**Background**

A supplier of medical carts needs a seven-axis collaborative robot arm. It holds an ultrasound probe, a laser or an endoscope over a patient while staff work beside it. The seventh axis lets the elbow move aside while the tool stands still.

**Goals**

- Carry 5 kg, centred on the tool face, out to 900 mm from the shoulder's pitch axis.
- Move the tool at 0.8 m/s at that reach.
- Turn at least 150° either way on its stand.
- No single electrical, sensor or brake fault may let a joint run away or drop.
- Notice a collision and stop.
- Let staff move the arm off a patient with the cart's release button when the control supply is dead.
- No cable outside, and surfaces that can be wiped with disinfectant.
- Joints and links can be exchanged without cutting a wire.

**Constraints**

- 120 arms a year. The maker builds medical robots in small series, by hand at benches. Large dies and moulds are ruled out; small, simple press moulds are possible.
- At most 36 kg, so that two people can lift it.
- The foot stays within a 240 mm circle. The stand has four M10 threads on a 188 mm circle, a quarter turn apart, and two 8 mm dowels on the same circle, 11° and 169° from one of them.
- Tools centre on a boss 29 mm in diameter and 6 mm high, and are held by twelve M2.5 screws on a 48 mm circle. They plug into a four-pin M8 socket in its middle.
- The cart gives isolated 48 V for the drives, a battery-backed 48 V, 4 A control supply, a release feed from its battery, two stop contacts and two Ethernet links, all on M12 connectors. The drives may draw 750 W.
- Indoor clinical use, to IEC 60601-1.

**Design reasoning**

**What five kilograms ask of seven joints**

Close to the worst case is the arm stretched level with its payload. I make it 524 mm from shoulder to elbow and 435 mm from elbow to wrist, and the tool face lies 79 mm further on. With the elbow's offset that reaches 1,042 mm, so 900 mm isn't the very edge of the workspace.

The payload alone asks 5 × 9.81 × 1.04 = 51 Nm of the shoulder. I estimate 18 kg of arm beyond that axis, acting at about 0.51 m, which adds 90 Nm. J2 therefore needs 141 Nm. By the same estimate J3 needs about 60 Nm, J4 49 Nm and J5 11 Nm. J6 needs under 9 Nm, even with wrist and payload (8.3 kg) all put 102 mm from its axis. J1 is vertical and carries no weight in torque, but its bearing takes the whole tilt.

One joint size everywhere would be simplest to stock. But the large gear, motor, brakes and main bearing weigh 2.0 kg more than the small set. Three of those at J5 to J7 would add about 50 Nm at the shoulder: 190 Nm, against a gear rated at 178. Seven sizes would be seven sets of gauges for 120 arms a year. I settle on three: large for J1 and J2, medium for J3 and J4, small for J5 to J7.

| | Large | Medium | Small |
|---|---|---|---|
| Flange, mm | 148 | 113 | 88 |
| Motor, Nm | 2.4 | 0.75 | 0.25 |
| Ratio | 160 | 160 | 120 |
| Rated / peak, Nm | 178 / 330 | 78 / 160 | 17.5 / 49 |
| Speed, °/s | 60 | 120 | 180 |

Medium and small are limited by the motor: 0.75 × 160 × 0.65 = 78 Nm, after losses in gear and seals. The large one is limited by its gear. At 60°/s its motor turns at 1,600 rpm.

**Folding past itself**

A fork would hold each pitch joint from both sides. At the shoulder, barrel, cap and one cheek already span 277 mm, and a second cheek would add nearly 60 mm and cover the electronics' access. I hold each joint from one side, and let a crossed roller bearing take the tilt. At J1 that is 2 × 141 / 0.084 = 3.4 kN on the rollers, against a rating of 27.7 kN.

With upper arm and forearm in line, the elbow would jam early. I put J4 68 mm ahead of the upper arm's axis and the forearm's axis 60 mm behind J4. Folded parallel, the two axes would lie 128 mm apart, and the radii there add up to only 56.5 + 44 mm. J4 gets −33° to +160°. At the wrist, J6 and J7 miss each other by 64 mm, so that their modules, Ø58 where they cross, clear each other.

**Links from sand, small parts from powder**

The six links are hollow, curved and closed, and only 120 of each are needed a year. Milling can't reach inside them, and dies are ruled out. They are cored sand castings in A356, heat treated to T6, with 4 mm walls, milled only where modules and covers sit. Strength doesn't set the wall: the round end of the upper arm's neck has a section modulus of about 36 cm³, so even the full 141 Nm gives under 4 MPa, where the sand-cast alloy bears about 60 in fatigue. Stiffness matters more. An open cheek twists easily, so a deck closes the upper arm's and the forearm's cheeks to boxes, with a round window over the hub. In the upper arm a 4.5 mm wall ties hub pad and deck together and runs into the neck as two webs.

The base is a disc, open below, so I turn it from 6061 bar and mill the rest. Covers and caps are sintered PA12, painted, on foam gaskets with metal-to-plastic stops that fix the squeeze.

**Two brakes on a hollow shaft**

Wires have to pass through every axis, so I take strain wave gears with hollow shafts rather than a motor set beside the joint. Inside the motor shaft a cable tube turns with the output. Its tail carries an absolute magnetic ring; the motor side has an optical disc. Two encoders and two cards watch each joint, and either card can stop it.

Both brakes sit on the motor shaft, where they can be small. The spring brake closes without power: 2.4 × 160 = 384 Nm at J2, against 141. The other brakes only while fed. Even the weakest, 0.4 × 120 = 48 Nm, exceeds J5's 11 Nm.

At J2's output hub the peak torque means 330 / 0.034 = 9.7 kN round the screw circle. Eight M5 screws clamp a diamond-coated friction foil there, with a dowel beside them. Housings are turned 6061. Output hubs, shafts and nuts are 42CrMo4. Gears, motors, bearings, brakes, encoders and seals are bought.

**A harness that twists**

Slip rings would add wear and length at every joint. Since ±170° is enough, I let the wires twist. At J1 they have 480 mm or more between grommet and tie: 170 / 0.48 = 354° a metre. An endurance test must show that the wires last at that twist. The section lies in a Ø6.8 braided sleeve, in a slack loop, and under the cheeks' covers printed eyes guide it. The narrowest tube has an 8 mm bore.

The drives' 48 V runs on three cores a pole, at 5 A a contact, so 15 A is the limit. The controllers slow a move at 14 A and cut off after 0.1 s above 15 A. That is 720 W.

**Putting it together, and apart**

Each module is built, shimmed, wired and run in on the bench. It then slides into its casting from the front and takes eight flange screws. Links are joined from the base outward. J1's hub is screwed from below, and J2, J4 and J6 through open cheeks. J3 and J5 need holes for a straight driver: J3's screw heads span 57 mm, so the elbow's hole is 58 mm, and must grow with its plug, as it has nothing to spare if it's cast 1 mm small; the wrist bracket's is 46 mm for heads that span 40.5. Silicone plugs close both. J7 goes into the wrist before J6, because it must pass J6's tail. The controllers go into the base once the column is on it, guides and loops follow link by link, and the tool flange is fitted before the wrist joins the arm. Caps and covers come last. Latched in-line plugs let a link come off with no wire cut.

**Check against the brief**

The model that follows still lacks what I ask for under single faults, wiping and hard stops, and the wider elbow hole, and can't be released without it.

- 5 kg at 900 mm: met by calculation at 1,042 mm, with J2 at 141 of 178 Nm. A load test follows.
- 0.8 m/s: met; 60°/s at 0.9 m is 0.94 m/s.
- 150° either way: met, 170°.
- Single faults: to be tested, by injecting them, while the control supply is up. Missed with the cart dark: then only the spring brake holds. The brake that needs current must become a second spring brake, closing after the first to spare the gear, and lifted by the release feed too; length, weight and supply current have to be worked out. A broken gear is also beyond both brakes. Each gear must be shown to have the safety factor that IEC 60601-1 asks of a sole support, or be a larger one.
- Collision: to be tested. I rely on motor current and the difference between encoders, with no torque sensors.
- Release: it works without the control supply, but the push that it takes to drive the gears backward is to be tested. A joint whose own card or brake coil has failed stays braked, and the others must move the tool away.
- No cable outside: met. Wiping: missed at the cover screws, whose narrow recesses (Ø10, and Ø7.5 on the wrist caps) a cloth can't reach into. They must get flush plugs; the other surfaces are to be tested.
- Exchange without cutting: met.
- 36 kg: the pieces add up to about 32 kg, which the specification carries, and second spring brakes as heavy as the first would add about 1 kg. To be weighed with them, as 33 kg leaves little room.
- Foot: met, 210 mm, or about 217 mm over the outer sockets. Stand, tool and cart connections: met.
- 750 W for the drives: met, 720 W, but for peaks of up to 0.1 s. I ask the buyer whether the cart can feed these.
- IEC 60601-1: to be tested.

Three spots need watching. The base's 6 mm ceiling sees a tilt that reverses as J1 turns, at an estimated 61 MPa. Smooth 6061-T6 bears about 97 MPa in fatigue, so the notch at the ceiling's blend has to be worked out, and the ceiling thickened if that uses up the rest. A sideways push of 49 N at the tool should bend the upper arm by about 0.9 mm there; the brief gives no limit, so the buyer must say whether the tools can bear it. And there are no hard stops: the controllers alone keep the joints in range and the folded wrist off the base. Each joint must get a fixed stop just past its range, which may cost J2, J4 and J7 a few degrees. Where the stops fit between flange and link, and what blow they and the gears must take at full speed, have to be worked out. No such stop guards the wrist, so both controllers must check its gap to the base independently, and either must be able to stop the arm.

design.py (build123d, millimetres) builds the pieces and their assembly, and ends with product, the parts list, where each made piece names the folder of its shop programs. Part 1 of 3:

FILE: design.py
"""Seven-axis medical arm: six cast links, seven joint modules in three sizes, 5 kg payload."""

import functools
import math
from dataclasses import dataclass

from build123d import *


# Axes. Each link has its own frame: z runs along it, y is its pitch axis.
SHOULDER_Z = 336  # J2 over the mounting face
UPPER_ARM = 352  # J2 to the front of the J3 ring
ELBOW_X, ELBOW_Z = 68, 172  # J4 from the front of the J3 ring
FOREARM_X, FOREARM = 60, 258  # the J5 axis behind J4; J4 to the front of the J5 ring
WRIST_X, WRIST_Z = 59, 177  # J6 from the front of the J5 ring
WRIST_OFFSET = 64  # J6 to J7
J1_Z, J2_Y, J4_Y, J6_Y, J7_X = 60, 88, -55, -61, 66  # fronts of the other flanges
POSE = (0, 23, 7.5, 138, 5, 32, 0)  # J1 to J7, from the arm standing straight
LIMITS = ((-170, 170), (-116, 124), (-170, 170), (-33, 160), (-170, 170), (-170, 170), (-175, 175))  # J2 and J4 end just short of where their links meet

# ISO 4762 screws and their holes, by thread
PITCH = {2: 0.4, 2.5: 0.45, 3: 0.5, 4: 0.7, 5: 0.8}
HEAD = {2: 3.8, 3: 5.5, 4: 7, 5: 8.5}
SOCKET = {2: 1.5, 3: 2.5, 4: 3, 5: 4}
CLEAR = {3: 3.4, 4: 4.5, 5: 5.5}
COUNTERBORE = {3: 6, 4: 7.5, 5: 9}
EDGE, LEAD_IN = 0.3, 0.5  # chamfers
SLIP, PILOT, GLUE, RETAINED = 0.04, 0.06, 0.06, 0.02  # play on the diameter: a keyed hub, a pilot, a glued seat, a bearing in retaining compound
DOWEL_PLAY, CLOSE, CENTRED = 0.03, 0.03, 0.01  # likewise: a dowel, the seats of an encoder's parts, the ground seats of flexspline and wave generator
ROLLER_SHIM, NIP = 0.3, 0.03  # a shim under a roller bearing's outer ring, picked in steps of 0.02 so that the flange nips the ring by this much

# Joint modules: small (J5 to J7), medium (J3, J4), large (J1, J2). z runs toward the output from the flange's front.
JOINT_SIZES = dict(
    tag=("small", "medium", "large"),
    flange_d=(88, 113, 148), flange_t=(9, 13, 13),
    screw=(3, 4, 5), screw_l=(12, 16, 20), mount_pcd=(79, 103, 136), clamp_pcd=(63, 87.5, 112),
    pilot_d=(71, 95, 124), lug_h=(12, 15, 18), lug_w=(8, 10, 12), gear_d=(64, 89, 115), cup_room_d=(46, 66, 85),
    hub_d=(42, 60, 80), spigot_d=(24, 36, 50), hub_pcd=(35, 50, 68), link_wall=(7.5, 10, 12), dowel_l=(8, 10, 12),
    seal_od=(52, 75, 100), seal_w=(4, 8, 8), seal_g=(5, 22, 50),  # output seal, a slim section
    roller_d=(30, 50, 70), roller_od=(55, 80, 100), roller_w=(10, 13, 13), roller_pcd=(42.1, 64.3, 84.2),  # crossed roller bearing
    roller=(3.8, 4.9, 4.9), roller_kn=(8.36, 20.9, 27.7), roller_g=((71, 49), (157, 113), (200, 150)),
    inner_land=(36, 57, 78), outer_land=(48, 72, 92), clamp_t=(4, 5, 6),  # what clamps its rings
    gear=(17, 25, 32), ratio=(120, 160, 160), gear_nm=(31, 87, 178), gear_g=((75, 30, 45), (210, 84, 120), (445, 178, 250)),  # strain wave cup set
    spline_od=(60, 85, 110), spline_w=(6.5, 10, 14), spline_pcd=(54, 75, 100), spline_screw_l=(16, 25, 30), short_screw_l=(12, 20, 25), cup_l=(21.4, 21.8, 23.8),
    boss_d=(27, 40, 52), boss_t=(3.5, 5.5, 7), boss_pcd=(19, 30, 40), boss_screws=(6, 8, 8), nose_d=(13, 20, 26), boss_screw_l=(8, 12, 16),
    mouth_z=(-8, -18, -16), grommet_d=(14, 18, 22),  # the floor of the output hub's hollow, and the seats of guide bush and grommet
    tube_d=(10, 14, 20), shaft_d=(15, 20, 25), input_seal_d=(20, 26, 30), input_seal_od=(28, 34, 40),
    v_ring_h=(3, 3, 4), v_ring_w=(4.5, 4.5, 6), head_d=(20, 24, 33),  # V-ring VA 10, 14 or 20: its section and fitted width, and the shaft's head, on which its lip runs
    ball=("6802", "6804", "6805"), ball_od=(24, 32, 37), ball_w=(5, 7, 7),
    nut_d=(21, 28, 35), wave_bore=(20, 26.4, 30.6), wave_t=(0.3, 0.4, 0.4), wave_free=(2.8, 3, 3.7), wave_n=(30, 50, 55), wave_g=(0.3, 0.744, 1),  # the shaft's lock nut, the rear bearing's wave washer
    cage_od=(58, 80, 100), cage_id=(49, 68, 92), window_d=(32, 40, 50), window_r=(38, 50.5, 65), ring_d=(67, 88, 110), ring_pcd=(61.5, 82, 102), ring_screw=(3, 3, 4),
    brake_d=(46, 64, 76), brake_pcd=(38, 55, 67), spring_l=(15, 18, 22), spring_screw_l=(18, 20, 25), magnet_l=(10, 11, 14),
    spring_nm=(0.5, 1.2, 2.4), magnet_nm=(0.4, 1.2, 2.4), spring_g=((105, 14), (250, 26), (420, 38)), magnet_g=((39, 13), (90, 28), (178, 47)),
    stator_od=(50, 70, 85), stack=(8, 10, 23), motor_l=(16, 20, 34), gap_d=(35, 51, 63), rotor_bore=(26, 40, 51), rim=(1.6, 2, 2.2),
    motor_nm=(0.25, 0.75, 2.4), phase_lead=(1.3, 1.8, 2.2), motor_g=((40, 43, 33, 2), (89, 103, 72, 3), (291, 170, 191, 4)),
    magnet_ring_d=(20, 36, 44), carrier_bore=(43, 66, 81), tail=("6701", "6703", "6705"), tail_d=(12, 17, 25), tail_od=(18, 23, 32), tail_g=((2, 1), (3, 1.5), (5, 2.5)),  # the output's encoder and its bearing
    card_d=(67, 78, 100), plug_x=(15, 20, 25), plug_y=(25, 27, 40),  # mouths of the harness sockets on the card
    rated=(17.5, 78, 178), peak=(49, 160, 330), speed=(180, 120, 60),  # at the output, N m and degrees a second
)
HUB_FACE, SPIGOT_H, RUNNING_GAP = 3, 4, 1  # the hub stands proud of the flange; a link turns this far from the next
MOUNT_START, WINDOW_START, BRAKE_START, CARRIER_START = 22.5, 15, 45, 60  # first holes of the screw circles
SHOULDER_T, RING_T, MOTOR_FLANGE_T, MOTOR_WALL, COLLAR_T = 2, 6, 4, 2.5, 8  # bearing shoulders, the cage's ring, the motor housing
INPUT_SEAL_W, GENERATOR_HUB, SCALLOP_W, THIN_WALL = 4, 6, 12, 1
SHAFT_HEAD = 2  # a V-ring on its face shuts the gap between shaft and cable tube
BRAKE_SHIM = 0.5  # a keyed shim before the magnet brake's armature, picked in steps of 0.05 for an air gap of 0.2
FOIL_T = 0.2  # friction foils on both faces of the output hub
WAVE_H, WAVE_PLAY = 1.6, 0.4  # the wave washer's working height, which a shim sets that is picked in steps of 0.1, and its play in the bearing's seat
CLAMP_PITCH, CLAMP_SLOT_W, CLAMP_SLOT_H = 1, 4, 1.5  # the clamp ring's fine thread, and the slots for its spanner and the lock nut's
NUT_PITCH, NUT_RELIEF_W, NUT_RELIEF_H, HOLD_SLOT_W = 0.75, 1.5, 0.55, 2.5  # the motor shaft's fine thread, its relief, and the slots that hold it against the spanner
DISC_SPIGOT, PULLER_M, PULLER_GRIP = 1, 2, 3.5  # the rotor hub's seat for the optical disc, and its threads for a puller
RELIEF_W, RELIEF_H, CUP_STAND, MOUTH_WALL = 2, 0.7, 1, 3  # the hub: its thread's relief, its seat for the flexspline over the clamp ring, its spigot's wall
GROMMET_T, GROMMET_BORE, GROMMET_SQUEEZE = 3, 5.8, 0.6  # a grommet behind the cable tube grips the harness
BUSH_L, BUSH_PLAY, BUSH_LIP, BUSH_ROUND = 4, 0.2, 0.25, 1.5  # at the output it turns freely in a bush, whose bore lies this far inside the tube's
HUB_GROOVE_W, HUB_GROOVE_DEPTH = 6.5, 18  # lightens the large output hub
ROTOR_GROOVE_R, ROTOR_GROOVE_W, ROTOR_GROOVE_DEPTH = 19.5, 7, 23  # and the large rotor hub
KEY, KEY_L, BRAKE_KEY_L, KEY_SEAT = 2, 10, 20, 1.2  # small keys, for the hollow shafts' thin walls: gear and brakes are ordered with this keyway
KEYWAY, ROTOR_KEYWAY = 1, 1.5  # depth in the hubs; the rotor hub's is deeper, so that it opens the hub's thin nose
DISC_T, MAGNET_RING_W, MAGNET_RING_T, READER_W, READER_PCD, READER_GAP, READER_SCREW_L = 1.5, 3.5, 3, 5.5, 13, 0.5, 5  # encoders
ENCODER_COLLAR, SET_SCREW_L, TAIL_W, OPTICAL_ANGLE, MAGNETIC_ANGLE = 5, 4, 4, 90, 180  # the encoder hub's collar and bearing; the readers' places
CARRIER_EAR, CARRIER_SPIGOT, POST_R = 4, 1.5, 24  # the last: the spacers under the cards, whose 1.27 mm header and socket close to 5.4
SPACER_M = 3  # both threads, major diameter
SPACER_PITCH = 0.5  # thread pitch
SPACER_L = 6  # length of the hexagon, the height that it gives
SPACER_STUD = 5  # stud length; through a card it stays off the floor of the next spacer's thread
SPACER_AF = 5.5  # width across flats
SPACER_DEPTH = 4.5  # female thread depth
BOARD_T, MONITOR_D, MONITOR_EDGE, MONITOR_END = 1.6, 66, 13, 22.5  # the monitor card is round, cut off this far short of the axis and beside the harness socket
STACK_X, STACK_Y, PHASE_PITCH = 0, -26, 3.5  # the header between the two cards; the motor's terminal
PEG_D, PEG_PITCH, PEG_BACK = 1.7, 17.5, 3.7  # locating pegs of the 16-way Nano-Fit sockets
UPRIGHT_Y, UPRIGHT_PEG, UPRIGHT_PEG_D, UPRIGHT_H = 17, 1.16, 1.3, 16  # J5's inlet stands upright, so that its plug passes the forearm's pilot
LEAD_SLOT, LEAD_NOTCH_W, LEAD_NOTCH_R, RIM_NOTCH = (4, 8), 18, 4, (4, 8)  # ways for the module's leads through the carrier and round the card's rim
BRIDGE_L, BRIDGE_W, BRIDGE_HOLES, BRIDGE_SHIFT = 21, 23, 13, 1.5  # the last: its holes lie this far off its middle
SPRING_SOCKET, MAGNET_SOCKET, LIGHT_SOCKET = 6.5, -7, -0.6  # across the bridge board


class Joint:
    """One column of JOINT_SIZES, and the levels that follow from it."""

    def __init__(self, column):
        vars(self).update({name: row[column] for name, row in JOINT_SIZES.items()})
        self.z_roller = 2 - self.flange_t
        self.z_hub_back = self.z_roller - self.roller_w
        self.z_clamp = self.z_hub_back - self.clamp_t
        self.z_hub_end = self.z_clamp - CUP_STAND
        self.z_cup = self.z_hub_end - FOIL_T
        self.z_boss = self.z_cup - self.boss_t
        self.z_nose = self.z_boss + LEAD_IN
        self.z_hub_grommet = self.mouth_z - GROMMET_T
        self.z_tube = self.z_hub_grommet - THIN_WALL
        self.z_spline = self.z_cup - self.cup_l
        self.z_spline_back = self.z_spline - self.spline_w
        self.z_split = self.z_spline - self.spline_w / 2
        self.z_window = self.z_spline_back - self.screw - 1
        self.z_front_ball = self.z_spline_back - GENERATOR_HUB
        self.z_floor = self.z_front_ball - self.ball_w - SHOULDER_T
        self.z_magnet = self.z_floor - self.spring_l - 1
        self.z_brake_hub = self.z_magnet + BRAKE_SHIM
        self.z_wall = self.z_magnet - self.magnet_l
        self.z_ring = self.z_wall - SHOULDER_T
        self.z_wall_back = self.z_ring - self.ball_w
        self.z_stack = self.z_wall_back - 1.5 - (self.motor_l - self.stack) / 2
        self.z_disc = self.z_stack - self.stack - 2
        self.z_disc_back = self.z_disc - DISC_T
        self.z_nut = self.z_disc - DISC_SPIGOT
        self.z_thread = self.z_nut - EDGE
        self.z_shaft_end = self.z_disc_back - 3
        self.z_shim = self.z_ring + WAVE_H
        self.z_motor_back = self.z_wall_back - 1.5 - self.motor_l
        self.z_collar = self.z_motor_back - 2
        self.z_magnet_ring = self.z_shaft_end - 1
        self.z_set_screw = self.z_magnet_ring - MAGNET_RING_W - ENCODER_COLLAR / 2
        self.z_plate = self.z_set_screw - ENCODER_COLLAR / 2 - 0.5
        self.z_tail = self.z_plate - TAIL_W
        self.z_tube_end = self.z_tail + THIN_WALL
        self.z_tail_grommet = self.z_tail - 0.5 - THIN_WALL - GROMMET_T
        self.z_card = self.z_tail - SPACER_L
        self.z_monitor = self.z_card - BOARD_T - SPACER_L
        self.z_bridge = self.z_collar - CARRIER_EAR / 2
        self.keys = ((self.z_spline - GENERATOR_HUB, KEY_L), (self.z_magnet, BRAKE_KEY_L), (self.z_stack - self.stack / 2, KEY_L))  # middle and length
        self.mouth_d = self.spigot_d - 2 * MOUTH_WALL  # of the output hub, where the harness leaves it
        self.tube_bore = self.tube_d - 2 * THIN_WALL
        self.pitch_d = self.gear * 2.54  # the gear's size is its pitch circle in tenths of an inch
        self.spacer_d = self.shaft_d + 2.5  # what may touch a ball bearing's inner ring
        self.brake_hub_d = self.shaft_d + 6  # of the spring brake's disc, and of the shim behind it
        self.ball_seat = self.ball_od + RETAINED
        self.motor_d = self.stator_od + 2 * MOTOR_WALL
        self.flat = self.motor_d / 2 + 0.3
        self.disc_d, self.disc_bore, self.magnet_ring_bore = self.gap_d - 2, self.rotor_bore - 4, self.magnet_ring_d - 2 * MAGNET_RING_T
        self.optical_r, self.magnetic_r = self.disc_d / 2 - 2.3, self.magnet_ring_d / 2 + READER_GAP + READER_W / 2
        self.lead_r = self.stator_od / 2 - 5.5
        self.terminal_r, self.notch_r = self.lead_r - 1, self.lead_r + 7  # of the motor's terminal on the card, and of the notch before it
        self.pad_r = (self.hub_pcd + HEAD[self.screw] + 1) / 2  # of the face under the heads of the hub's screws
        self.sink = self.screw + 0.5  # depth of the flange's counterbores
        self.pocket_d, self.pocket_depth = HEAD[self.screw] + 0.4, self.screw + 0.2  # in the cage, over the heads of the short spline screws
        self.flange_grip = self.screw_l - self.flange_t + self.sink  # how far each screw goes into its thread
        self.hub_grip = self.screw_l - self.link_wall - FOIL_T
        self.boss_grip = self.boss_screw_l - self.boss_t - FOIL_T
        self.spline_grip = max(self.spline_screw_l - (self.z_spline - self.z_window), self.short_screw_l - self.spline_w)
        self.brake_grip = self.spring_screw_l - self.spring_l + 3


SMALL, MEDIUM, LARGE = (Joint(column) for column in range(3))

# Base
BASE_D, BASE_RIM_H, BASE_TOP_D, BASE_H, BASE_BLEND = 210, 30, 156, 57, 2
BASE_PCD, BASE_BOLT_HOLE, BASE_POCKET_R, BASE_POCKET_Z, BASE_POCKET_FLARE = 188, 11, 11, 15, 15  # four M10 bolts; the flare in degrees
BASE_RECESS_D, BASE_RECESS_H, BASE_ROOM_D, BASE_PAD_D, BASE_TOP_T = 168, 5, 154, 82, 6
BASE_PAD_BLEND = 4  # where the ceiling meets the pad that carries the arm
BASE_SLOT_R, BASE_SLOT_W, BASE_SLOT_H, BASE_SLOT_ARC = 94, 16, 29, 46  # pockets in the underside
BASE_DOWEL, BASE_DOWEL_DEPTH, BASE_DOWEL_ANGLES = 8, 10, (11, 169)  # not opposite, so that the base goes on one way only
BAY_ANGLE, BAY_R, BAY_W, BAY_H, BAY_CORNER = 135, 86, 118, 29.5, 7  # a bay in the back of the rim, for four M12 sockets and a socket wrench, 27 mm outside, on each
SOCKETS_Y, SOCKET_Z, SOCKET_THREAD, SOCKET_PITCH, SOCKET_L = (-37.5, -12.5, 12.5, 37.5), 15.5, 16, 1.5, 8  # they screw into its wall, at 3 N m with threadlocker
PLATE_T, PLATE_PCD, PLATE_SCREW_L = 1.5, 161, 8  # the plate that shuts the base and carries the controllers
CONTROLLER_L, CONTROLLER_W, CONTROLLER_Y, CONTROLLER_HOLES, STANDOFF_D, STANDOFF_L = 100, 44, 31, (90, 34), 4.2, 6
ETHERNET_PLUG, STOP_PLUG, IN_PLUG, OUT_PLUG = (-36, 2), (14, -17), (25, 14), (-6, 14)  # on a controller
CONTROLLER_TOP = BASE_RECESS_H - PLATE_T + STANDOFF_L + BOARD_T

# Castings and covers
WALL, SHELL, COLLAR_RING = 4, 2.5, 6
BLEND, COLUMN_BLEND = 2, 4  # on the edges of caps, covers and scoops; on the column's crown and round its barrel
SKEW = 1.15  # a neck's sections cross its flanks at a slant, so its wall is this much wider in them
SCOOP_DRAFT = 1.5  # degrees
GASKET_T, GASKET_GAP, WRIST_CAP_GAP = 1.5, 1, 1.1  # closed-cell foam: free, squeezed under a cover, and under a wrist cap
COVER_SCREW_L, COVER_SEAT, BOSS_L = 12, 4, 14  # a cover's screw bears this far over the seam
RECESS, WRIST_CAP_RECESS = 10, 7.5  # round the heads of the covers' screws

# Column and shoulder barrel
COLUMN_Z, COLUMN_FOOT_R, COLUMN_TOP_R, COLUMN_TOP_Z = 58, 81, 75, 253
COLUMN_CROWN_R, COLUMN_CROWN_Z, BARREL_CHAMFER = 50, 292, 4
SHOULDER_FRONT_Y, SHOULDER_FRONT_R, SHOULDER_SEAM_Y, SHOULDER_SEAM_R = 90, 81, -108, 73
SHOULDER_CAP_H, SHOULDER_CAP_R, SHOULDER_CAP_PCD = 20, 54, 130
KEYHOLE_T, KEYHOLE_W, KEYHOLE_L, KEYHOLE_LOW, KEYHOLE_SLANT = 4.5, 36, 170, 55, 30  # a wall in the upper arm's cheek, round the hub and on into the neck as two webs

# Elbow barrel
ELBOW_FRONT_Y, ELBOW_FRONT_R, ELBOW_SEAM_R = -57, 61, 69
ELBOW_ACCESS_D, ELBOW_ACCESS_Z = 58, (-30, 70)  # the cast hole in the elbow's back through which it is screwed to J3

# Wrist barrels: J6 along y, J7 along x
PITCH_FRONT_R, PITCH_SEAM_Y, PITCH_REAR_Y, PITCH_REAR_R, PITCH_CAP_Y, PITCH_CAP_R = 44, 35, 92, 47, 106, 35
ROLL_R, ROLL_SEAM_X, ROLL_REAR_X, ROLL_CAP_X, ROLL_CAP_R = 46, -6, -78, -92, 34
WRIST_CAP_PCD, PITCH_SCREW_L, ROLL_SCREW_L, WRIST_CAP_GRIP = 79, 60, 75, 6
WRIST_NOTCH = (17, 10, 18)  # takes a feather edge off the J6 barrel, inside the roll cap
DOME_H = 7  # of the dome in the wrist bracket's cheek, over the front of the J6 flange
ACCESS_D = 46  # the cast hole through which the wrist bracket is screwed to J5

# The silicone plugs of both access holes. Holes and walls stay as cast, within 1 mm: the skirt then seals by 0.3 to 1.3 a side, and the barb catches by 1.7 or more
PLUG_SQUEEZE, PLUG_BARB, PLUG_WALL, PLUG_NOSE = 0.8, 2.2, 2.8, 4.5  # skirt and barb beyond the hole, a side; the skirt's wall; its lead-in
PLUG_LIP, PLUG_LIP_T, PLUG_PRELOAD, PLUG_CROWN_T = 3.5, 1.6, 0.2, 3  # the lip's width and thickness, and how far it stays sprung
ELBOW_PLUG_SLANT = 1.5  # the elbow's back slopes, so its plug is this much thicker along the hole

# What holds the far end of each harness section
INLINE_PLUG, INLINE_RELIEF = (21, 9, 28), 6  # a mated pair of 16-way plug and socket, and the strain relief on each of its ends
INLINE_GAP, INLINE_WALL, INLINE_NOSE = 2, 1, 6  # between their bodies; the socket's shroud, and how far the plug goes into it
LATCH_W, LATCH_T, LATCH_HOOK, CATCH_X, CATCH_L, CATCH_H = 5, 1, 0.6, -4, 2, 0.8  # the plug's latch, and the socket's catch for it
CRADLE_WALL, CRADLE_PLAY, CLIP_W, CLIP_T, CLIP_BARB, CLIP_SLIT = 1.5, 0.2, 7, 1.2, 0.5, 1  # the socket's cradle, and its two clips
MOUNT_W, MOUNT_T, TIE_W, TIE_T, BUNDLE_D, SLEEVE_D = 12, 1.5, 2.5, 1, 6, 6.8  # a bonded saddle, and its tie round the harness in its sleeve
MOUNT_H = MOUNT_T + SLEEVE_D / 2

# What guides the slack loops
LOOP_H, UPPER_LOOP_H = 8, 22  # a loop and its plug over the face that carries them; J6's loop, which runs above J5's
EYE_D, EYE_WALL, EYE_L, EYE_ROUND, EYE_GAP, EYE_POST = 8.5, 2.25, 5, 1.5, 4.5, 8

# Tool end
TOOL_D, TOOL_FACE, TOOL_BOSS_D, TOOL_BOSS_H, TOOL_BORE = 58, 13, 29, 6, 12
TOOL_SOCKET_L, TOOL_SOCKET_STOP = 10, 9  # the socket stands on a shoulder with this bore
TOOL_GROOVE_D, TOOL_GROOVE_Z, TOOL_WAIST_D, TOOL_WAIST = 42, 9, 52, (4, 8)
TOOL_PCD, TOOL_THREADS, TOOL_THREAD, TOOL_THREAD_L = 48, 12, 2.5, 4
TOOL_WINDOW, TOOL_WINDOW_R = (8, 12), 2  # pockets round the tool-end ring's inner screws
LIGHT_D, LIGHT_L, STRIP_W, STRIP_T, STRIP_Z, LIGHT_LEAD_R, LIGHT_LEAD_ANGLE = 92, 20, 4, 1.2, -4, 39.5, -45


@dataclass(frozen=True)
class Kidney:
    """Outline of a cheek or its cover, in x and z about the pitch axis."""

    r: float  # of the round end
    leaves: tuple  # angles at which the outer and the inner flank leave the round end
    outer: tuple  # end of the outer flank
    waist: tuple  # end of the hollow in the inner flank
    inner: tuple  # end of the inner flank
    corners: tuple = ()  # radii at the tail


@dataclass(frozen=True)
class Cheek:
    """A link that swings out into a flat cheek. Heights count from the centre plane toward the cover."""

    side: int  # the cover lies toward +y or -y
    tail: float  # direction from the pitch axis to the cover's tail, degrees from +x toward +z
    round_end: tuple  # radius, angles and waist of its Kidney; the first row ends the flanks
    rows: tuple  # neck sections: outer edge, inner edge, height at the cheek, height opposite, roundness at the cheek, fullness opposite
    corner: float  # radius of the neck's edges at the cheek
    face: float  # the cheek's inner face
    seam: float  # the cover's seat
    scoop: float  # distance of the scoop that clears the barrel
    scoop_r: float
    flare: Kidney  # the cover's chamfer, run on down to the seam
    crown: Kidney  # the cover's flat face
    skirt: float  # height at which the cover's tail ends
    top: float  # height of the cover's flat face
    slope: tuple  # distances along the tail at which the face starts to fall, and at which it ends
    screws: tuple  # the cover's three screws: x, z, and the direction of the wall beside each
    screw: int  # their thread
    floor: float  # thickness of the cheek
    window: float = 0  # a deck under the cover closes the cheek to a box, but for a hole of this diameter over the hub
    blend: float = BLEND  # on the scoop's edges


SHOULDER = Cheek(
    side=1, tail=123.5, round_end=(80, (180, 38), (49, 90)), corner=26, face=92, seam=122, scoop=125, scoop_r=42,
    rows=(((-70, 72), (48, 124), 162, 4, 0, .56), ((-61, 108), (48, 156), 158, -14, 0, .56), ((-55, 147), (45, 187), 132, -39, .25, .56),
          ((-55, 184), (51, 216), 76, -53, .8, .552), ((-56, 222), (55, 245), 58, -56, 1, .552), ((-56, 261), (56, 276), 56, -56, 1, .552),
          ((-56, 300), (56, 307), 56, -56, 1, .552), ((-56.5, 339), (56.5, 339), 56.5, -56.5, 1, .552)),
    flare=Kidney(88, (180, 36), (-60, 158), (57, 93), (57, 210), (24, 30)), crown=Kidney(60, (180, 30), (-40, 146), (32, 84), (31, 180), (16, 20)),
    skirt=130, top=149, slope=(90, 150), screws=((-50, -50, 225), (63, 31, 26), (-6, 158, 116)), screw=4, floor=6, window=84)
ELBOW = Cheek(
    side=-1, tail=129.5, round_end=(57, (216, 62), (-12, 100)), corner=8, face=59, seam=90, scoop=98, scoop_r=28,
    rows=(((-91, 52), (-17, 113), 104, -36, 0, .82), ((-95, 73), (-19, 132), 88, -38, .05, .77), ((-99, 99), (-18, 149), 68, -41, .35, .68),
          ((-102, 128), (-17, 165), 52, -42.5, .75, .6), ((-103, 159), (-17, 182), 44.5, -43, .97, .56), ((-103.5, 189), (-16.5, 201), 43.5, -43.5, 1, .552),
          ((-104, 219), (-16, 224), 44, -44, 1, .552), ((-104, 249), (-16, 249), 44, -44, 1, .552)),
    flare=Kidney(65, (214, 62), (-104, 76), (-6, 103), (-12, 150), (6, 6)), crown=Kidney(40, (222, 56), (-88, 90), (-17, 90), (-29, 140), (6, 6)),
    skirt=100, top=120, slope=(50, 115), screws=((-28, -38, 234), (41, 27, 33), (-55, 89, 130)), screw=3, floor=5, window=76, blend=0)  # the scoop's edges are fettled
WRIST = Cheek(
    side=-1, tail=246.5, round_end=(50, (118, -72), (-19, -94)), corner=8, face=54, seam=84, scoop=142, scoop_r=40,
    rows=(((-105, -81), (-19, -118), 97, -43, 0, .552), ((-105, -98), (-18, -135), 83, -43, .05, .552), ((-104, -113), (-16, -145), 61, -43, .5, .552),
          ((-103, -132), (-16, -155), 48, -43, .9, .552), ((-103, -154), (-15, -166), 44.5, -43.5, 1, .552), ((-103, -176), (-15, -176), 44, -44, 1, .552)),
    flare=Kidney(58, (120, -72), (-111, -106), (-13, -98), (-12, -150), (6, 6)), crown=Kidney(35, (112, -64), (-96, -108), (-27, -86), (-25, -142), (6, 6)),
    skirt=94, top=113, slope=(72, 130), screws=((-47, 18, 135), (32, -27, 320), (-67, -101, 247)), screw=3, floor=5)
ELBOW_REAR = Cheek(
    side=1, tail=222, round_end=(), corner=22, face=0, seam=84, scoop=0, scoop_r=0,
    rows=(((-6, 58), (40, 10), 116, -22, 0, .9), ((-45, 48), (40, -18), 116, -34, 0, .9), ((-92, 14), (31, -47), 116, -41, 0, .86), ((-115, -28), (17, -78), 112, -47, 0, .7),
          ((-121, -70), (1, -104), 84, -52, .4, .59), ((-123, -106), (-9, -127), 60, -55, .9, .552), ((-124, -140), (-12, -149), 56.5, -56, 1, .552), ((-124.5, -171), (-11.5, -171), 56.5, -56.5, 1, .552)),
    flare=Kidney(79, (108, -36), (-140, -52), (30, -92), (-6, -138), (20, 20)), crown=Kidney(50, (112, -40), (-108, -52), (8, -66), (-28, -106), (16, 16)),
    skirt=94, top=120, slope=(72, 122), screws=((0, 60, 90), (52, -30, 330), (-86, -66, 230)), screw=3, floor=0)

# Where each module's flange and each hub lies in the link that it is screwed to
J1_SEAT = Pos(0, 0, J1_Z) * Rot(180, 0, 0)  # in the column, and in the base
J2_SEAT, J2_HUB = Pos(0, J2_Y, SHOULDER_Z) * Rot(-90, 0, 0), Pos(0, J2_Y, 0) * Rot(-90, 0, 0)
J3_SEAT, J3_HUB = Pos(0, 0, UPPER_ARM), Pos(-ELBOW_X, 0, -ELBOW_Z)
J4_SEAT, J4_HUB = Pos(0, J4_Y, 0) * Rot(90, 0, 135), Pos(0, J4_Y, 0) * Rot(90, 0, 0)
J5_SEAT, J5_HUB = Pos(-FOREARM_X, 0, FOREARM) * Rot(0, 0, 180), Pos(-WRIST_X, 0, -WRIST_Z)
J6_SEAT, J6_HUB = Pos(0, J6_Y, 0) * Rot(90, 0, 30), Pos(0, J6_Y, 0) * Rot(90, 0, 0)
J7_SEAT = Pos(J7_X, 0, WRIST_OFFSET) * Rot(0, 90, -60)
OVER, BAY = Rot(180, 0, 0), Rot(0, 0, BAY_ANGLE)
UP = (Align.CENTER, Align.CENTER, Align.MIN)
DOWN = (Align.CENTER, Align.CENTER, Align.MAX)


# Sketches and patterns that many pieces use
def polar(r, degrees):
    return Vector(r * math.cos(math.radians(degrees)), r * math.sin(math.radians(degrees)))


def level(y):
    """The plane at that y, whose sketch coordinates are x and z. Its normal points to -y."""
    return Plane.XZ.offset(-y)


def along_y(x=0, z=0):
    return Plane((x, 0, z), x_dir=(0, 0, 1), z_dir=(0, 1, 0))


def along_x(z=0):
    return Plane((0, 0, z), x_dir=(0, 0, -1), z_dir=(1, 0, 0))


def broken(corners, edge=EDGE):
    """The (radius, z) corners of a turned section, with its square outside edges chamfered. A third number is that corner's own chamfer."""
    points = [Vector(c[0], c[1]) for c in corners]
    around = list(zip(points[-1:] + points[:-1], points, points[1:] + points[:1]))
    sense = sum(p.cross(after).Z for _, p, after in around)
    outline = []
    for corner, (before, p, after) in zip(corners, around):
        size, back, ahead = corner[2] if len(corner) > 2 else edge, (before - p).normalized(), (after - p).normalized()
        square = p.X and size and abs(back.dot(ahead)) < 1e-6 and ahead.cross(back).Z * sense > 0
        outline += [p + back * size, p + ahead * size] if square else [p]
    return [(p.X, p.Y) for p in outline]


def section(corners, edge=EDGE, at=Plane.XY):
    """The sketch of a turned section about the z of that plane."""
    side = Plane(at.origin, x_dir=at.x_dir, z_dir=-at.y_dir)
    return Face(Wire.make_polygon([side.from_local_coords(p) for p in broken(corners, edge)]))


def turned(*corners, at=Plane.XY, blend=0):
    """blend: the radius on its blunt corners."""
    face, points = section(corners, 0, at), [Vector(c[0], c[1]) for c in corners]
    blunt = [p for before, p, after in zip(points, points[1:], points[2:]) if blend and 10 < (p - before).get_angle(after - p) < 70]
    if blunt:
        face = face.fillet_2d(blend, [face.vertices().sort_by_distance(at.from_local_coords((p.X, 0, p.Y)))[0] for p in blunt])
    return Solid.revolve(face, 360, Axis(at.origin, at.z_dir))


def ring(bore, d, z0, z1):
    """The corners of a plain ring."""
    return [(bore / 2, z0), (d / 2, z0), (d / 2, z1), (bore / 2, z1)]


def circle(pcd, count, start=0, z=0, back=False):
    """Places on a screw circle at that z. Holes and screws go in toward -z, or from the back toward +z."""
    return [Rot(0, 0, start + 360 * k / count) * Pos(pcd / 2, 0, z) * Rot(180 * back, 0, 0) for k in range(count)]


def thread_depth(d, grip):
    """A thread runs on past the screw's tip, and its tap drill past the thread."""
    return grip + 2 * PITCH[d], grip + 4.5 * PITCH[d]


def drilled(d, depth):
    return turned((0, 0), (d / 2, 0), (d / 2, -depth), (0, -depth - 0.18 * d))


def tapped(d, grip):
    """A blind thread from z = 0 down, for a screw that goes in so far."""
    (thread, hole), core = thread_depth(d, grip), (d - PITCH[d]) / 2
    return turned((0, 0), (d / 2, 0), (d / 2, -thread), (core, -thread), (core, -hole), (0, -hole - 0.36 * core))


def keyway(j, depth=KEYWAY):
    """The sketch of a hub's keyway."""
    return Face(Wire.make_polygon([(0, -KEY / 2), (j.shaft_d / 2 + depth, -KEY / 2), (j.shaft_d / 2 + depth, KEY / 2), (0, KEY / 2)]))


# Skins
def neck_section(cheek, row, before, after, wall):
    """One section of a neck: an oval on the side away from the cheek, between a rounded box and an oval on the cheek's side.
    Where the neck slopes from the row before to the row after, its wall is wider in the section."""
    outer, inner, high, low, roundness, fullness = row
    a, b = Vector(outer[0], 0, outer[1]), Vector(inner[0], 0, inner[1])
    run = min(math.dist(before[k], after[k]) for k in (0, 1))
    inset = lambda k: wall * math.hypot(1, (after[k] - before[k]) / run)
    half, r = (b - a).length / 2 - wall * (SKEW + (1 - SKEW) * roundness ** 3), max(cheek.corner - wall, 4)
    high, low, mid = high - inset(2), low + inset(3), max((high + low) / 2 - 40, 0) * (1 - roundness)
    handle, arc = 0.552 * r, 4 / 3 * math.tan(math.radians(9))
    box = [(half, mid), (half, mid + handle), (half, high - r - handle), (half, high - r), (half, high - r + handle), (half - r + handle, high), (half - r, high), (half - r - handle, high)]
    oval = [polar(1, t) + polar(arc * way, t + 90) for t, way in ((0, 0), (0, 1), (36, -1), (36, 0), (36, 1), (72, -1), (72, 0), (72, 1))]
    right = [(u + (half * o.X - u) * roundness, v + (mid + (high - mid) * o.Y - v) * roundness) for (u, v), o in zip(box, oval)]
    back = [(0, low), (half * fullness, low), (half, mid + (low - mid) * fullness)]
    poles = back + right + [(-u, v) for u, v in (back + right)[::-1]]
    poles = [(a + b) / 2 + (b - a).normalized() * u + Vector(0, cheek.side * v, 0) for u, v in poles]
    return Wire([Edge.make_bezier(*poles[k:k + 4]) for k in range(0, 21, 3)])


def faired(rows, steps=3):
    """Close sections on a fair curve (a cubic B-spline) from the first row to the last: a loft through few sections ripples."""
    flat = [(*outer, *inner, *rest) for outer, inner, *rest in rows]
    flat = [[2 * p - q for p, q in zip(flat[0], flat[1])], *flat, [2 * p - q for p, q in zip(flat[-1], flat[-2])]]
    for k, t in [(k, i / steps) for k in range(len(rows) - 1) for i in range(steps)] + [(len(rows) - 2, 1)]:
        weights = ((1 - t) ** 3, 3 * t ** 3 - 6 * t * t + 4, -3 * t ** 3 + 3 * t * t + 3 * t + 1, t ** 3)
        v = [sum(w * x for w, x in zip(weights, column)) / 6 for column in zip(*flat[k:k + 4])]
        yield v[:2], v[2:4], *v[4:]


@functools.cache
def neck(cheek, wall=0):
    rows = list(faired(cheek.rows))
    return Solid.make_loft([neck_section(cheek, *near, wall) for near in zip(rows, rows[:1] + rows, rows[1:] + rows[-1:])])


def kidney(k, y, inset=0):
    """The outline as a face at that y, with its flanks set in."""
    out, back = (polar(k.r, t) for t in k.leaves)
    hand = math.copysign(1, out.cross(Vector(k.outer) - out).Z)
    ahead = lambda t: polar(hand, t + 90)
    tail = (Vector(k.inner) - Vector(k.outer)).normalized()
    flank = Edge.make_tangent_arc(back, -ahead(k.leaves[1]), k.waist)
    waist = Vector(k.waist) + flank.tangent_at(1).rotate(Axis.Z, -90 * hand) * inset
    out, back = (polar(k.r - inset, t) for t in k.leaves)
    outer, inner = Vector(k.outer) + tail * inset * SKEW, Vector(k.inner) - tail * inset * SKEW
    edges = [Edge.make_tangent_arc(back, ahead(k.leaves[1]), out), Edge.make_tangent_arc(out, ahead(k.leaves[0]), outer), Edge.make_line(outer, inner),
             Edge.make_tangent_arc(waist, flank.tangent_at(1), inner), Edge.make_tangent_arc(back, -ahead(k.leaves[1]), waist)]
    face = Face(Wire(edges))
    for end, r in zip((outer, inner), k.corners):
        face = face.fillet_2d(max(r - inset, 2), [face.vertices().sort_by_distance(end)[0]])
    return level(y) * face


def tail_plane(cheek):
    """Sketch coordinates: distance along the tail, and height toward the cover."""
    way = polar(1, cheek.tail)
    x_dir = Vector(way.X, 0, way.Y)
    return Plane((0, 0, 0), x_dir=x_dir, z_dir=x_dir.cross(Vector(0, cheek.side, 0)))


def scoop(cheek, wall=0, floor=0):
    """The room that the next barrel turns in."""
    with BuildPart(mode=Mode.PRIVATE) as room:
        with BuildSketch(tail_plane(cheek)) as side:
            top, along = cheek.face + floor, lambda height: cheek.scoop + wall + (top - height) * math.tan(math.radians(SCOOP_DRAFT))
            Polygon((-300, top), (-300, -200), (along(-200), -200), (along(top), top), align=None)
            fillet(side.vertices().sort_by_distance((cheek.scoop, top))[0], cheek.scoop_r + wall)
        extrude(amount=200, both=True)
    return room.part


def beyond(side, height):
    """All that lies further out than that height."""
    return Solid.make_box(900, 900, 200, Plane((-450 * side, side * height, 450), x_dir=(side, 0, 0), z_dir=(0, side, 0)))


def cheek_outline(cheek):
    r, leaves, waist = cheek.round_end
    return Kidney(r, leaves, cheek.rows[0][0], waist, cheek.rows[0][1])


@functools.cache
def cheek_skin(cheek, wall, height):
    """Cheek and neck up to that height. With a wall: the room inside."""
    cleared = scoop(cheek, wall, cheek.floor * bool(wall))
    with BuildPart(mode=Mode.PRIVATE) as skin:
        extrude(kidney(cheek_outline(cheek), 0, wall), amount=height, dir=(0, cheek.side, 0))
        add(cleared, mode=Mode.SUBTRACT)
        add(neck(cheek, wall) - beyond(cheek.side, height) - cleared)
        if cheek.blend and not wall:
            fillet([edge for edge in skin.edges() if edge.geom_type != GeomType.LINE and all(cleared.shell().distance_to(edge @ t) < 0.01 for t in (0.1, 0.5, 0.9))], cheek.blend)
    return skin.part


def taper(x, x0, r0, x1, r1):
    return r0 + (r1 - r0) * (x - x0) / (x1 - x0)


def column_skin(wall=0):
    """Column and shoulder barrel. With a wall: the room inside."""
    c = BARREL_CHAMFER * (not wall)
    foot = [(COLUMN_FOOT_R - c, COLUMN_Z), (COLUMN_FOOT_R, COLUMN_Z + c)] if c else [(COLUMN_FOOT_R - wall, COLUMN_Z)]
    mouth = [(SHOULDER_FRONT_R, SHOULDER_FRONT_Y - c), (SHOULDER_FRONT_R - c, SHOULDER_FRONT_Y)] if c else [(SHOULDER_FRONT_R - wall, SHOULDER_FRONT_Y)]
    with BuildPart(mode=Mode.PRIVATE) as skin:
        add(turned((0, COLUMN_Z), *foot, (COLUMN_TOP_R - wall, COLUMN_TOP_Z - wall / 3), (COLUMN_CROWN_R - wall * 1.2, COLUMN_CROWN_Z), (0, COLUMN_CROWN_Z)))
        if not wall:
            fillet(skin.edges().filter_by_position(Axis.Z, COLUMN_TOP_Z - 1, COLUMN_TOP_Z + 1), COLUMN_BLEND)
        add(turned((0, SHOULDER_SEAM_Y), (SHOULDER_SEAM_R - wall, SHOULDER_SEAM_Y), *mouth, (0, SHOULDER_FRONT_Y), at=along_y(z=SHOULDER_Z)))
        if not wall:
            fillet(skin.edges(Select.NEW).filter_by(GeomType.BSPLINE), COLUMN_BLEND)
    return skin.part


@functools.cache
def elbow_skin(wall, height):
    """The elbow's barrel and the neck that leads to it. With a wall: the room inside."""
    c = 2 * (not wall)
    mouth = [(ELBOW_FRONT_R - c, ELBOW_FRONT_Y), (ELBOW_FRONT_R, ELBOW_FRONT_Y + c)] if c else [(ELBOW_FRONT_R - wall, ELBOW_FRONT_Y)]
    rear = taper(height, mouth[-1][1], mouth[-1][0], ELBOW_REAR.seam, ELBOW_SEAM_R - wall)
    barrel = turned((0, ELBOW_FRONT_Y), *mouth, (rear, height), (0, height), at=along_y())
    return barrel + (neck(ELBOW_REAR, wall) - beyond(1, height))


def pitch_barrel(wall=0, start=J6_Y + SMALL.flange_t, end=None):
    """The J6 barrel between two values of y."""
    r = lambda y: taper(y, J6_Y + SMALL.flange_t, PITCH_FRONT_R, PITCH_REAR_Y, PITCH_REAR_R) - wall
    knee = PITCH_REAR_Y - wall * 0.4
    rear = [(r(end), end), (0, end)] if end else [(r(knee), knee), (PITCH_CAP_R - wall * 0.4, PITCH_CAP_Y - wall), (0, PITCH_CAP_Y - wall)]
    return turned((0, start), (r(start), start), *rear, at=along_y(), blend=BLEND)


def roll_barrel(wall=0, start=J7_X - SMALL.flange_t, end=None):
    """The J7 barrel between two values of x, likewise."""
    r = ROLL_R - wall
    rear = [(r, end), (0, end)] if end else [(r, ROLL_REAR_X + wall * 0.4), (ROLL_CAP_R - wall * 0.4, ROLL_CAP_X + wall), (0, ROLL_CAP_X + wall)]
    return turned((0, start), (r, start), *rear, at=along_x(WRIST_OFFSET), blend=BLEND)


def link_skin(cheek, wall=0, stock=0):
    """A link up to its cover's seam, or with stock on the seam."""
    return elbow_skin(wall, cheek.seam + stock) if cheek is ELBOW_REAR else cheek_skin(cheek, wall, cheek.seam + stock)


def seam_face(cheek, wall=0):
    """The link's section where its cover sits."""
    return link_skin(cheek, wall).faces().filter_by(Plane.XZ).sort_by(Axis((0, 0, 0), (0, cheek.side, 0)))[-1]


def cover_skin(cheek, wall=0):
    """A chamfered lid on the link's section, whose face falls toward its tail. With a wall: the room inside."""
    y = lambda height: cheek.side * height
    start, end = cheek.slope
    with BuildPart(mode=Mode.PRIVATE) as lid:
        extrude(seam_face(cheek, wall and WALL), amount=cheek.top - cheek.seam + 5, dir=(0, cheek.side, 0))
        loft([kidney(cheek.flare, y(cheek.seam - 1 - wall * 0.7), wall * 0.7), kidney(cheek.crown, y(cheek.top - wall), wall * 0.5)], ruled=True, mode=Mode.INTERSECT)
        with BuildSketch(tail_plane(cheek)):
            with BuildLine():
                fall = TangentArc((start - 12, cheek.top - wall + 0.3), (end - wall, cheek.skirt - wall), tangent=(1, 0))
                Polyline(fall @ 1, (end + 20, 0), (-120, 0), (-120, cheek.top - wall + 0.3), fall @ 0)
            make_face()
        extrude(amount=200, both=True, mode=Mode.INTERSECT)
        if not wall:
            crown = lid.faces().filter_by(lambda face: face.normal_at().Y * cheek.side > 0.9).edges()
            fillet([edge for edge in lid.faces().filter_by(GeomType.BSPLINE).edges() if edge in crown], BLEND)
    return lid.part


# Links
def collar(j, seat):
    """The metal that a module's flange is screwed to: a ring that runs out into the wall, and a boss for each screw."""
    r, back = j.pilot_d / 2, -j.flange_t - COLLAR_RING
    with BuildPart(mode=Mode.PRIVATE) as metal:
        revolve(section([(0, 8), (r + 19, 8), (r + 19, back - 8), (r, back), (0, back)], 0), Axis.Z)
        with BuildSketch(Plane.XY.offset(-j.flange_t)):
            with PolarLocations(j.mount_pcd / 2 + 4, 8, MOUNT_START):
                SlotCenterToCenter(8, 2 * j.screw + 1)
        extrude(amount=-j.lug_h)
    return seat * metal.part


def module_room(j, seat):
    """The bores for a module's flange and for its lugs."""
    r, skirt, face = j.pilot_d / 2, j.flange_d / 2 + 0.5, -j.flange_t
    return turned((0, 8), (skirt, 8), (skirt, face), (r + LEAD_IN, face), (r, face - LEAD_IN), (r, face - COLLAR_RING - 1), (0, face - COLLAR_RING - 1), at=Plane(seat))


def module_seat(j, seat):
    """Machines a link for a module."""
    add(module_room(j, seat), mode=Mode.SUBTRACT)
    with Locations(*[seat * spot for spot in circle(j.mount_pcd, 8, MOUNT_START, -j.flange_t)]):
        add(tapped(j.screw, j.flange_grip), mode=Mode.SUBTRACT)


def hub_pad(j, hub, front, floor):
    """The metal under the heads of a hub's screws, running out into the floor."""
    r, top = j.pad_r, HUB_FACE + j.link_wall
    return turned((0, front), (r + 2 * (top - floor), front), (r + 2 * (top - floor), floor), (r, top), (0, top), at=Plane(hub))


def hub_seat(j, hub):
    """Machines a link for an output hub: pilot, eight screws and a dowel."""
    r, top = j.spigot_d / 2, HUB_FACE + j.link_wall
    add(turned((0, -2), (j.hub_d / 2 + 0.5, -2), (j.hub_d / 2 + 0.5, HUB_FACE), (r + LEAD_IN, HUB_FACE), (r, HUB_FACE + LEAD_IN), (r, top), (0, top), at=Plane(hub)), mode=Mode.SUBTRACT)
    with Locations(*[hub * spot for spot in circle(j.hub_pcd, 8, z=top)]):
        Cylinder(CLEAR[j.screw] / 2, j.link_wall, align=DOWN, mode=Mode.SUBTRACT)
    with Locations(hub * dowel_spot(j, top)):
        Cylinder((j.screw + DOWEL_PLAY) / 2, j.link_wall, align=DOWN, mode=Mode.SUBTRACT)

def cover_screws(cheek):
    """Places on the seam: z points out of it, x toward the nearest wall."""
    return [Location(Plane((x, cheek.side * cheek.seam, z), x_dir=(polar(1, way).X, 0, polar(1, way).Y), z_dir=(0, cheek.side, 0))) for x, z, way in cheek.screws]


def boss(d, length=BOSS_L):
    """A boss for a cover's screw: it hangs under z = 0 from a wall that lies toward +x, and runs out into it."""
    r = d + 1.5
    with BuildPart(mode=Mode.PRIVATE) as lug:
        with BuildSketch(Plane.XY.offset(6)):
            with Locations((7, 0)):
                SlotCenterToCenter(14, 2 * r)
        extrude(amount=-length - 25)
        split(bisect_by=Plane((-r, 0, -length), z_dir=(1, 0, 1)), keep=Keep.TOP)
    return lug.part


SHOULDER_CAP_SEAM = Pos(0, SHOULDER_SEAM_Y, SHOULDER_Z) * Rot(90, 0, 0)
SHOULDER_CAP_SCREWS = circle(SHOULDER_CAP_PCD, 3, 90)
PITCH_CAP_SCREWS = [Location(along_y()) * spot for spot in circle(WRIST_CAP_PCD, 3, 60, PITCH_SEAM_Y)]
ROLL_CAP_SCREWS = [Location(along_x(WRIST_OFFSET)) * spot for spot in circle(WRIST_CAP_PCD, 3, 60, ROLL_SEAM_X, back=True)]
LIGHT_LEAD = circle(2 * LIGHT_LEAD_R, 1, LIGHT_LEAD_ANGLE, -SMALL.flange_t)[0]


def base_section():
    top, pilot = BASE_H - LARGE.link_wall, LARGE.spigot_d / 2
    return [(BASE_RECESS_D / 2, 0), (BASE_D / 2, 0, LEAD_IN), (BASE_D / 2, BASE_RIM_H), (BASE_TOP_D / 2, BASE_H), (pilot, BASE_H, LEAD_IN), (pilot, top),
            (BASE_ROOM_D / 2, top), (BASE_ROOM_D / 2, BASE_RECESS_H), (BASE_RECESS_D / 2, BASE_RECESS_H)]


def base_pocket():
    """The outline of the bolt pocket on +x, which flares toward the rim."""
    centre = Vector(BASE_PCD / 2, 0)
    a, b = (centre + polar(BASE_POCKET_R, side * (90 + BASE_POCKET_FLARE)) for side in (1, -1))
    ends = a + polar(25, BASE_POCKET_FLARE), b + polar(25, -BASE_POCKET_FLARE)
    return Face(Wire([Edge.make_three_point_arc(a, centre - Vector(BASE_POCKET_R, 0), b), *Wire.make_polygon([b, ends[1], ends[0], a], close=False).edges()]))


def base_quarter():
    """A quarter of the base, with the blended bolt pocket on +x."""
    with BuildPart() as quarter:
        revolve(section(base_section(), at=Plane.XY.rotated((0, 0, -45))), Axis.Z, 90)
        fillet(quarter.edges().filter_by_position(Axis.Z, BASE_RIM_H - EDGE, BASE_RIM_H + EDGE).filter_by(GeomType.CIRCLE), BASE_BLEND + 1)
        extrude(Pos(0, 0, BASE_POCKET_Z) * base_pocket(), amount=BASE_H, dir=(0, 0, 1), mode=Mode.SUBTRACT)
        fillet([edge for edge in quarter.edges(Select.NEW) if edge.center().Z > BASE_POCKET_Z + 1], BASE_BLEND)
    return quarter.part


def socket_spots():
    return [BAY * Pos(BAY_R, y, SOCKET_Z) * Rot(0, 90, 0) for y in SOCKETS_Y]


def make_base():
    with BuildPart() as base:
        with PolarLocations(0, 4):
            add(base_quarter())
        with BuildSketch(Plane.XZ) as relief:
            Polygon(*ring(BASE_PAD_D, BASE_ROOM_D, BASE_H - LARGE.link_wall, BASE_H - BASE_TOP_T), align=None)
            fillet(relief.vertices().sort_by_distance((BASE_PAD_D / 2, BASE_H - BASE_TOP_T))[0], BASE_PAD_BLEND)
        revolve(axis=Axis.Z, mode=Mode.SUBTRACT)
        with Locations(*circle(BASE_PCD, 4)):
            Hole(BASE_BOLT_HOLE / 2, BASE_POCKET_Z)
        with BuildSketch():
            with PolarLocations(0, 3, BAY_ANGLE + 90, 270):
                SlotArc(Edge.make_circle(BASE_SLOT_R, start_angle=-BASE_SLOT_ARC / 2, end_angle=BASE_SLOT_ARC / 2), BASE_SLOT_W)
        extrude(amount=BASE_SLOT_H, mode=Mode.SUBTRACT)
        with BuildSketch(Plane(BAY * Pos(BAY_R, 0))):
            RectangleRounded(BAY_W, BAY_W, BAY_CORNER, align=(Align.MIN, Align.CENTER))
        extrude(amount=BAY_H, mode=Mode.SUBTRACT)
        with Locations(*socket_spots()):
            Cylinder(SOCKET_THREAD / 2, BAY_R / 3, align=DOWN, mode=Mode.SUBTRACT)
        with Locations(*[Pos(polar(BASE_PCD / 2, angle)) * OVER for angle in BASE_DOWEL_ANGLES]):
            add(drilled(BASE_DOWEL, BASE_DOWEL_DEPTH), mode=Mode.SUBTRACT)
        with Locations(*circle(PLATE_PCD, 4, z=BASE_RECESS_H, back=True)):
            add(tapped(3, PLATE_SCREW_L - PLATE_T), mode=Mode.SUBTRACT)
        hub_seat(LARGE, J1_SEAT)
    return base.part


def controller_spots():
    return [BAY * Rot(0, 0, turn) * Pos(0, -CONTROLLER_Y, 0) for turn in (180, 0)]


def standoff_spots():
    return [board * spot for board in controller_spots() for spot in GridLocations(*CONTROLLER_HOLES, 2, 2).local_locations]


def make_connector_plate():
    with BuildPart() as plate:
        with BuildSketch():
            Circle(BASE_RECESS_D / 2 - 0.4)
            with PolarLocations(PLATE_PCD / 2, 4):
                Circle(CLEAR[3] / 2, mode=Mode.SUBTRACT)
            with Locations(*standoff_spots()):
                Circle(STANDOFF_D / 2, mode=Mode.SUBTRACT)
        extrude(amount=PLATE_T)
    return plate.part


def make_controller():
    with BuildPart() as board:
        with BuildSketch():
            RectangleRounded(CONTROLLER_L, CONTROLLER_W, 3)
            with GridLocations(*CONTROLLER_HOLES, 2, 2):
                Circle(1.6, mode=Mode.SUBTRACT)
        extrude(amount=BOARD_T)
    return board.part


def column_room():
    return column_skin(WALL).cut(collar(LARGE, J1_SEAT), collar(LARGE, J2_SEAT), *[SHOULDER_CAP_SEAM * spot * boss(4) for spot in SHOULDER_CAP_SCREWS])


def make_column():
    with BuildPart() as column:
        add(column_skin())
        add(column_room(), mode=Mode.SUBTRACT)
        module_seat(LARGE, J1_SEAT)
        module_seat(LARGE, J2_SEAT)
        with Locations(*[SHOULDER_CAP_SEAM * spot for spot in SHOULDER_CAP_SCREWS]):
            add(tapped(4, COVER_SCREW_L - COVER_SEAT), mode=Mode.SUBTRACT)
    return column.part


def keyhole_wall():
    """It ties the hub's pad to the deck, and stiffens the knee between cheek and neck."""
    with BuildPart(mode=Mode.PRIVATE) as wall:
        with BuildSketch(level(SHOULDER.seam + 5)):
            for grow, mode in ((KEYHOLE_T, Mode.ADD), (0, Mode.SUBTRACT)):
                Circle(SHOULDER.window / 2 + grow, mode=mode)
                Rectangle(KEYHOLE_W + 2 * grow, KEYHOLE_L, align=(Align.CENTER, Align.MIN), mode=mode)
        extrude(amount=SHOULDER.seam + 5 - KEYHOLE_LOW)
        split(bisect_by=Plane((0, KEYHOLE_LOW + KEYHOLE_SLANT, KEYHOLE_L), z_dir=(0, 1, -1)), keep=Keep.TOP)
    return wall.part


@functools.cache
def link_room(cheek, stock=0):
    """The hollow of a link with a cover: its skin less the wall, the collar, the pads, the deck and the cover's bosses."""
    if cheek is SHOULDER:
        metal = [collar(MEDIUM, J3_SEAT), hub_pad(LARGE, J2_HUB, 0, cheek.face - J2_Y + cheek.floor - 0.5), keyhole_wall()]
    elif cheek is ELBOW:
        metal = [collar(SMALL, J5_SEAT), hub_pad(MEDIUM, J4_HUB, 0, cheek.face + J4_Y + cheek.floor - 0.5)]
    elif cheek is ELBOW_REAR:
        metal = [collar(MEDIUM, J4_SEAT), hub_pad(MEDIUM, J3_HUB, -5, 7.5), turned(*ring(0, 140, -5, 8), at=Plane(J3_HUB))]
    else:
        dome = turned((0, -12), (SMALL.flange_d / 2 + 16, -12), (SMALL.flange_d / 2 + 3, DOME_H), (0, DOME_H), at=Plane(J6_HUB))
        metal = [dome, hub_pad(SMALL, J6_HUB, 0, 6.5), hub_pad(SMALL, J5_HUB, -5, 6.5), turned(*ring(0, 110, -5, 7), at=Plane(J5_HUB))]
    if cheek.window:
        metal.append(beyond(cheek.side, cheek.seam - WALL) - Solid.make_cylinder(cheek.window / 2, 400, along_y().offset(-200)))
    room = link_skin(cheek, WALL, stock)
    for lump in metal + [spot * boss(cheek.screw) for spot in cover_screws(cheek)]:
        room -= lump
    return room


def cover_threads(cheek):
    with Locations(*cover_screws(cheek)):
        add(tapped(cheek.screw, COVER_SCREW_L - COVER_SEAT), mode=Mode.SUBTRACT)


def make_arm(cheek, hub_size, hub, size, seat):
    """Upper arm and forearm: a cheek on one hub, and a neck that holds the next module."""
    with BuildPart() as arm:
        add(link_skin(cheek))
        add(link_room(cheek), mode=Mode.SUBTRACT)
        with Locations(hub * Pos(0, 0, HUB_FACE)):
            Cylinder(hub_size.hub_d / 2, 2, align=UP)
        hub_seat(hub_size, hub)
        module_seat(size, seat)
        cover_threads(cheek)
    return arm.part


def make_upper_arm():
    return make_arm(SHOULDER, LARGE, J2_HUB, MEDIUM, J3_SEAT)


def make_forearm():
    return make_arm(ELBOW, MEDIUM, J4_HUB, SMALL, J5_SEAT)


def elbow_bore(d=ELBOW_ACCESS_D):
    return turned(*ring(0, d, *ELBOW_ACCESS_Z), at=Plane.XY.shift_origin((-ELBOW_X, 0, 0)))


def make_elbow():
    with BuildPart() as elbow:
        add(link_skin(ELBOW_REAR))
        add(link_room(ELBOW_REAR), mode=Mode.SUBTRACT)
        add(elbow_bore(), mode=Mode.SUBTRACT)
        hub_seat(MEDIUM, J3_HUB)
        module_seat(MEDIUM, J4_SEAT)
        cover_threads(ELBOW_REAR)
    return elbow.part


def access_bore(d=ACCESS_D):
    return turned(*ring(0, d, HUB_FACE + SMALL.link_wall + 8, 70), at=Plane(J5_HUB))


def make_wrist_bracket():
    with BuildPart() as bracket:
        add(link_skin(WRIST))
        add(link_room(WRIST), mode=Mode.SUBTRACT)
        with Locations(J6_HUB * Pos(0, 0, RUNNING_GAP)):  # the J6 flange turns inside the cheek
            Cylinder(SMALL.flange_d / 2 + RUNNING_GAP, SMALL.flange_t, align=DOWN, mode=Mode.SUBTRACT)
        add(access_bore(), mode=Mode.SUBTRACT)
        hub_seat(SMALL, J5_HUB)
        hub_seat(SMALL, J6_HUB)
        cover_threads(WRIST)
    return bracket.part


def blanking_plug(foot, d, below, face, back):
    """A lip lies on the wall, a closed skirt seals in the hole, and a barb all round draws it down. A blade levers it out.
    foot: a point of the hole's axis, near the wall. below: what lies within a diameter, under a depth. face, back: shapes that end on the wall's two sides."""
    skirt, barb, bore = d / 2 + PLUG_SQUEEZE, d / 2 + PLUG_BARB, d / 2 + PLUG_SQUEEZE - PLUG_WALL
    ramp, into_crown = PLUG_BARB - PLUG_SQUEEZE, PLUG_LIP_T / 2

    def hoop(r, side, on_r, lift):
        """A hoop of radius r, which rises and falls as that side of the wall does at the radius on_r."""
        height = lambda angle: min((p.Z for p, _ in side.find_intersection_points(Axis(foot + polar(on_r, angle), (0, 0, 1)))), key=lambda z: abs(z - foot.Z))
        return Edge.make_spline([Vector(foot.X, 0, height(angle) + lift) + polar(r, angle) for angle in range(0, 360, 10)], periodic=True, parameters=list(range(37)))

    hoops = [hoop(skirt, face, skirt, into_crown), hoop(skirt, back, skirt, 0), hoop(barb, back, barb, -ramp), hoop(barb, back, barb, -ramp - 0.5),
             hoop(bore + 0.8, back, barb, -ramp - PLUG_NOSE), hoop(bore, back, barb, -ramp - PLUG_NOSE), hoop(bore, face, bore, into_crown)]
    with BuildPart() as plug:
        add(below(d + 2 * PLUG_LIP, -PLUG_LIP_T) - below(d + 3 * PLUG_LIP, PLUG_PRELOAD))
        add(below(d - PLUG_WALL / 2, -into_crown / 2) - below(d, PLUG_CROWN_T - PLUG_LIP_T))
        add(Solid(Shell([Face.make_surface_from_curves(a, b) for a, b in zip(hoops, hoops[1:] + hoops[:1])])).fix())
    return plug.part


def under_scoop(d, depth):
    return access_bore(d) - scoop(WRIST, depth, depth)


def under_elbow(d, depth):
    return Pos(0, 0, -ELBOW_PLUG_SLANT * depth) * (link_skin(ELBOW_REAR) & elbow_bore(d))


def make_access_plug():
    return blanking_plug(J5_HUB.position + Vector(0, 0, 40), ACCESS_D, under_scoop, scoop(WRIST), scoop(WRIST, WALL, WRIST.floor))


def make_elbow_plug():
    return blanking_plug(Vector(-ELBOW_X, 0, 20), ELBOW_ACCESS_D, under_elbow, link_skin(ELBOW_REAR), link_skin(ELBOW_REAR, WALL))


def wrist_skin(wall=0):
    return pitch_barrel(wall, end=PITCH_SEAM_Y) + roll_barrel(wall, end=ROLL_SEAM_X)


def wrist_room():
    """The hollow of both barrels, and of the caps that continue them."""
    room = pitch_barrel(WALL) - collar(SMALL, J6_SEAT) + (roll_barrel(WALL) - collar(SMALL, J7_SEAT))
    room += Pos(ROLL_SEAM_X, PITCH_SEAM_Y + 1, PITCH_REAR_R) * Box(*WRIST_NOTCH, align=Align.MAX, mode=Mode.PRIVATE)
    return room.cut(*[spot * Solid.make_cylinder(4.2, BOSS_L, Plane.XY.offset(-BOSS_L)) for spot in PITCH_CAP_SCREWS + ROLL_CAP_SCREWS])


def make_wrist():
    with BuildPart() as wrist:
        add(wrist_skin())
        add(wrist_room(), mode=Mode.SUBTRACT)
        module_seat(SMALL, J6_SEAT)
        module_seat(SMALL, J7_SEAT)
        with Locations(*PITCH_CAP_SCREWS, *ROLL_CAP_SCREWS):
            add(tapped(3, WRIST_CAP_GRIP), mode=Mode.SUBTRACT)
            Cylinder(3, 20, align=UP, mode=Mode.SUBTRACT)  # the lower screws pass the other barrel's wall
        with Locations(J7_SEAT * LIGHT_LEAD):
            Cylinder(1.5, SMALL.lug_h, align=DOWN, mode=Mode.SUBTRACT)
    return wrist.part


# Covers
def screw_recesses(spots, d, seat, recess):
    with Locations(*spots):
        Cylinder(CLEAR[d] / 2, seat, align=UP, mode=Mode.SUBTRACT)
    with Locations(*[spot * Pos(0, 0, seat) for spot in spots]):
        Cylinder(recess / 2, 60, align=UP, mode=Mode.SUBTRACT)
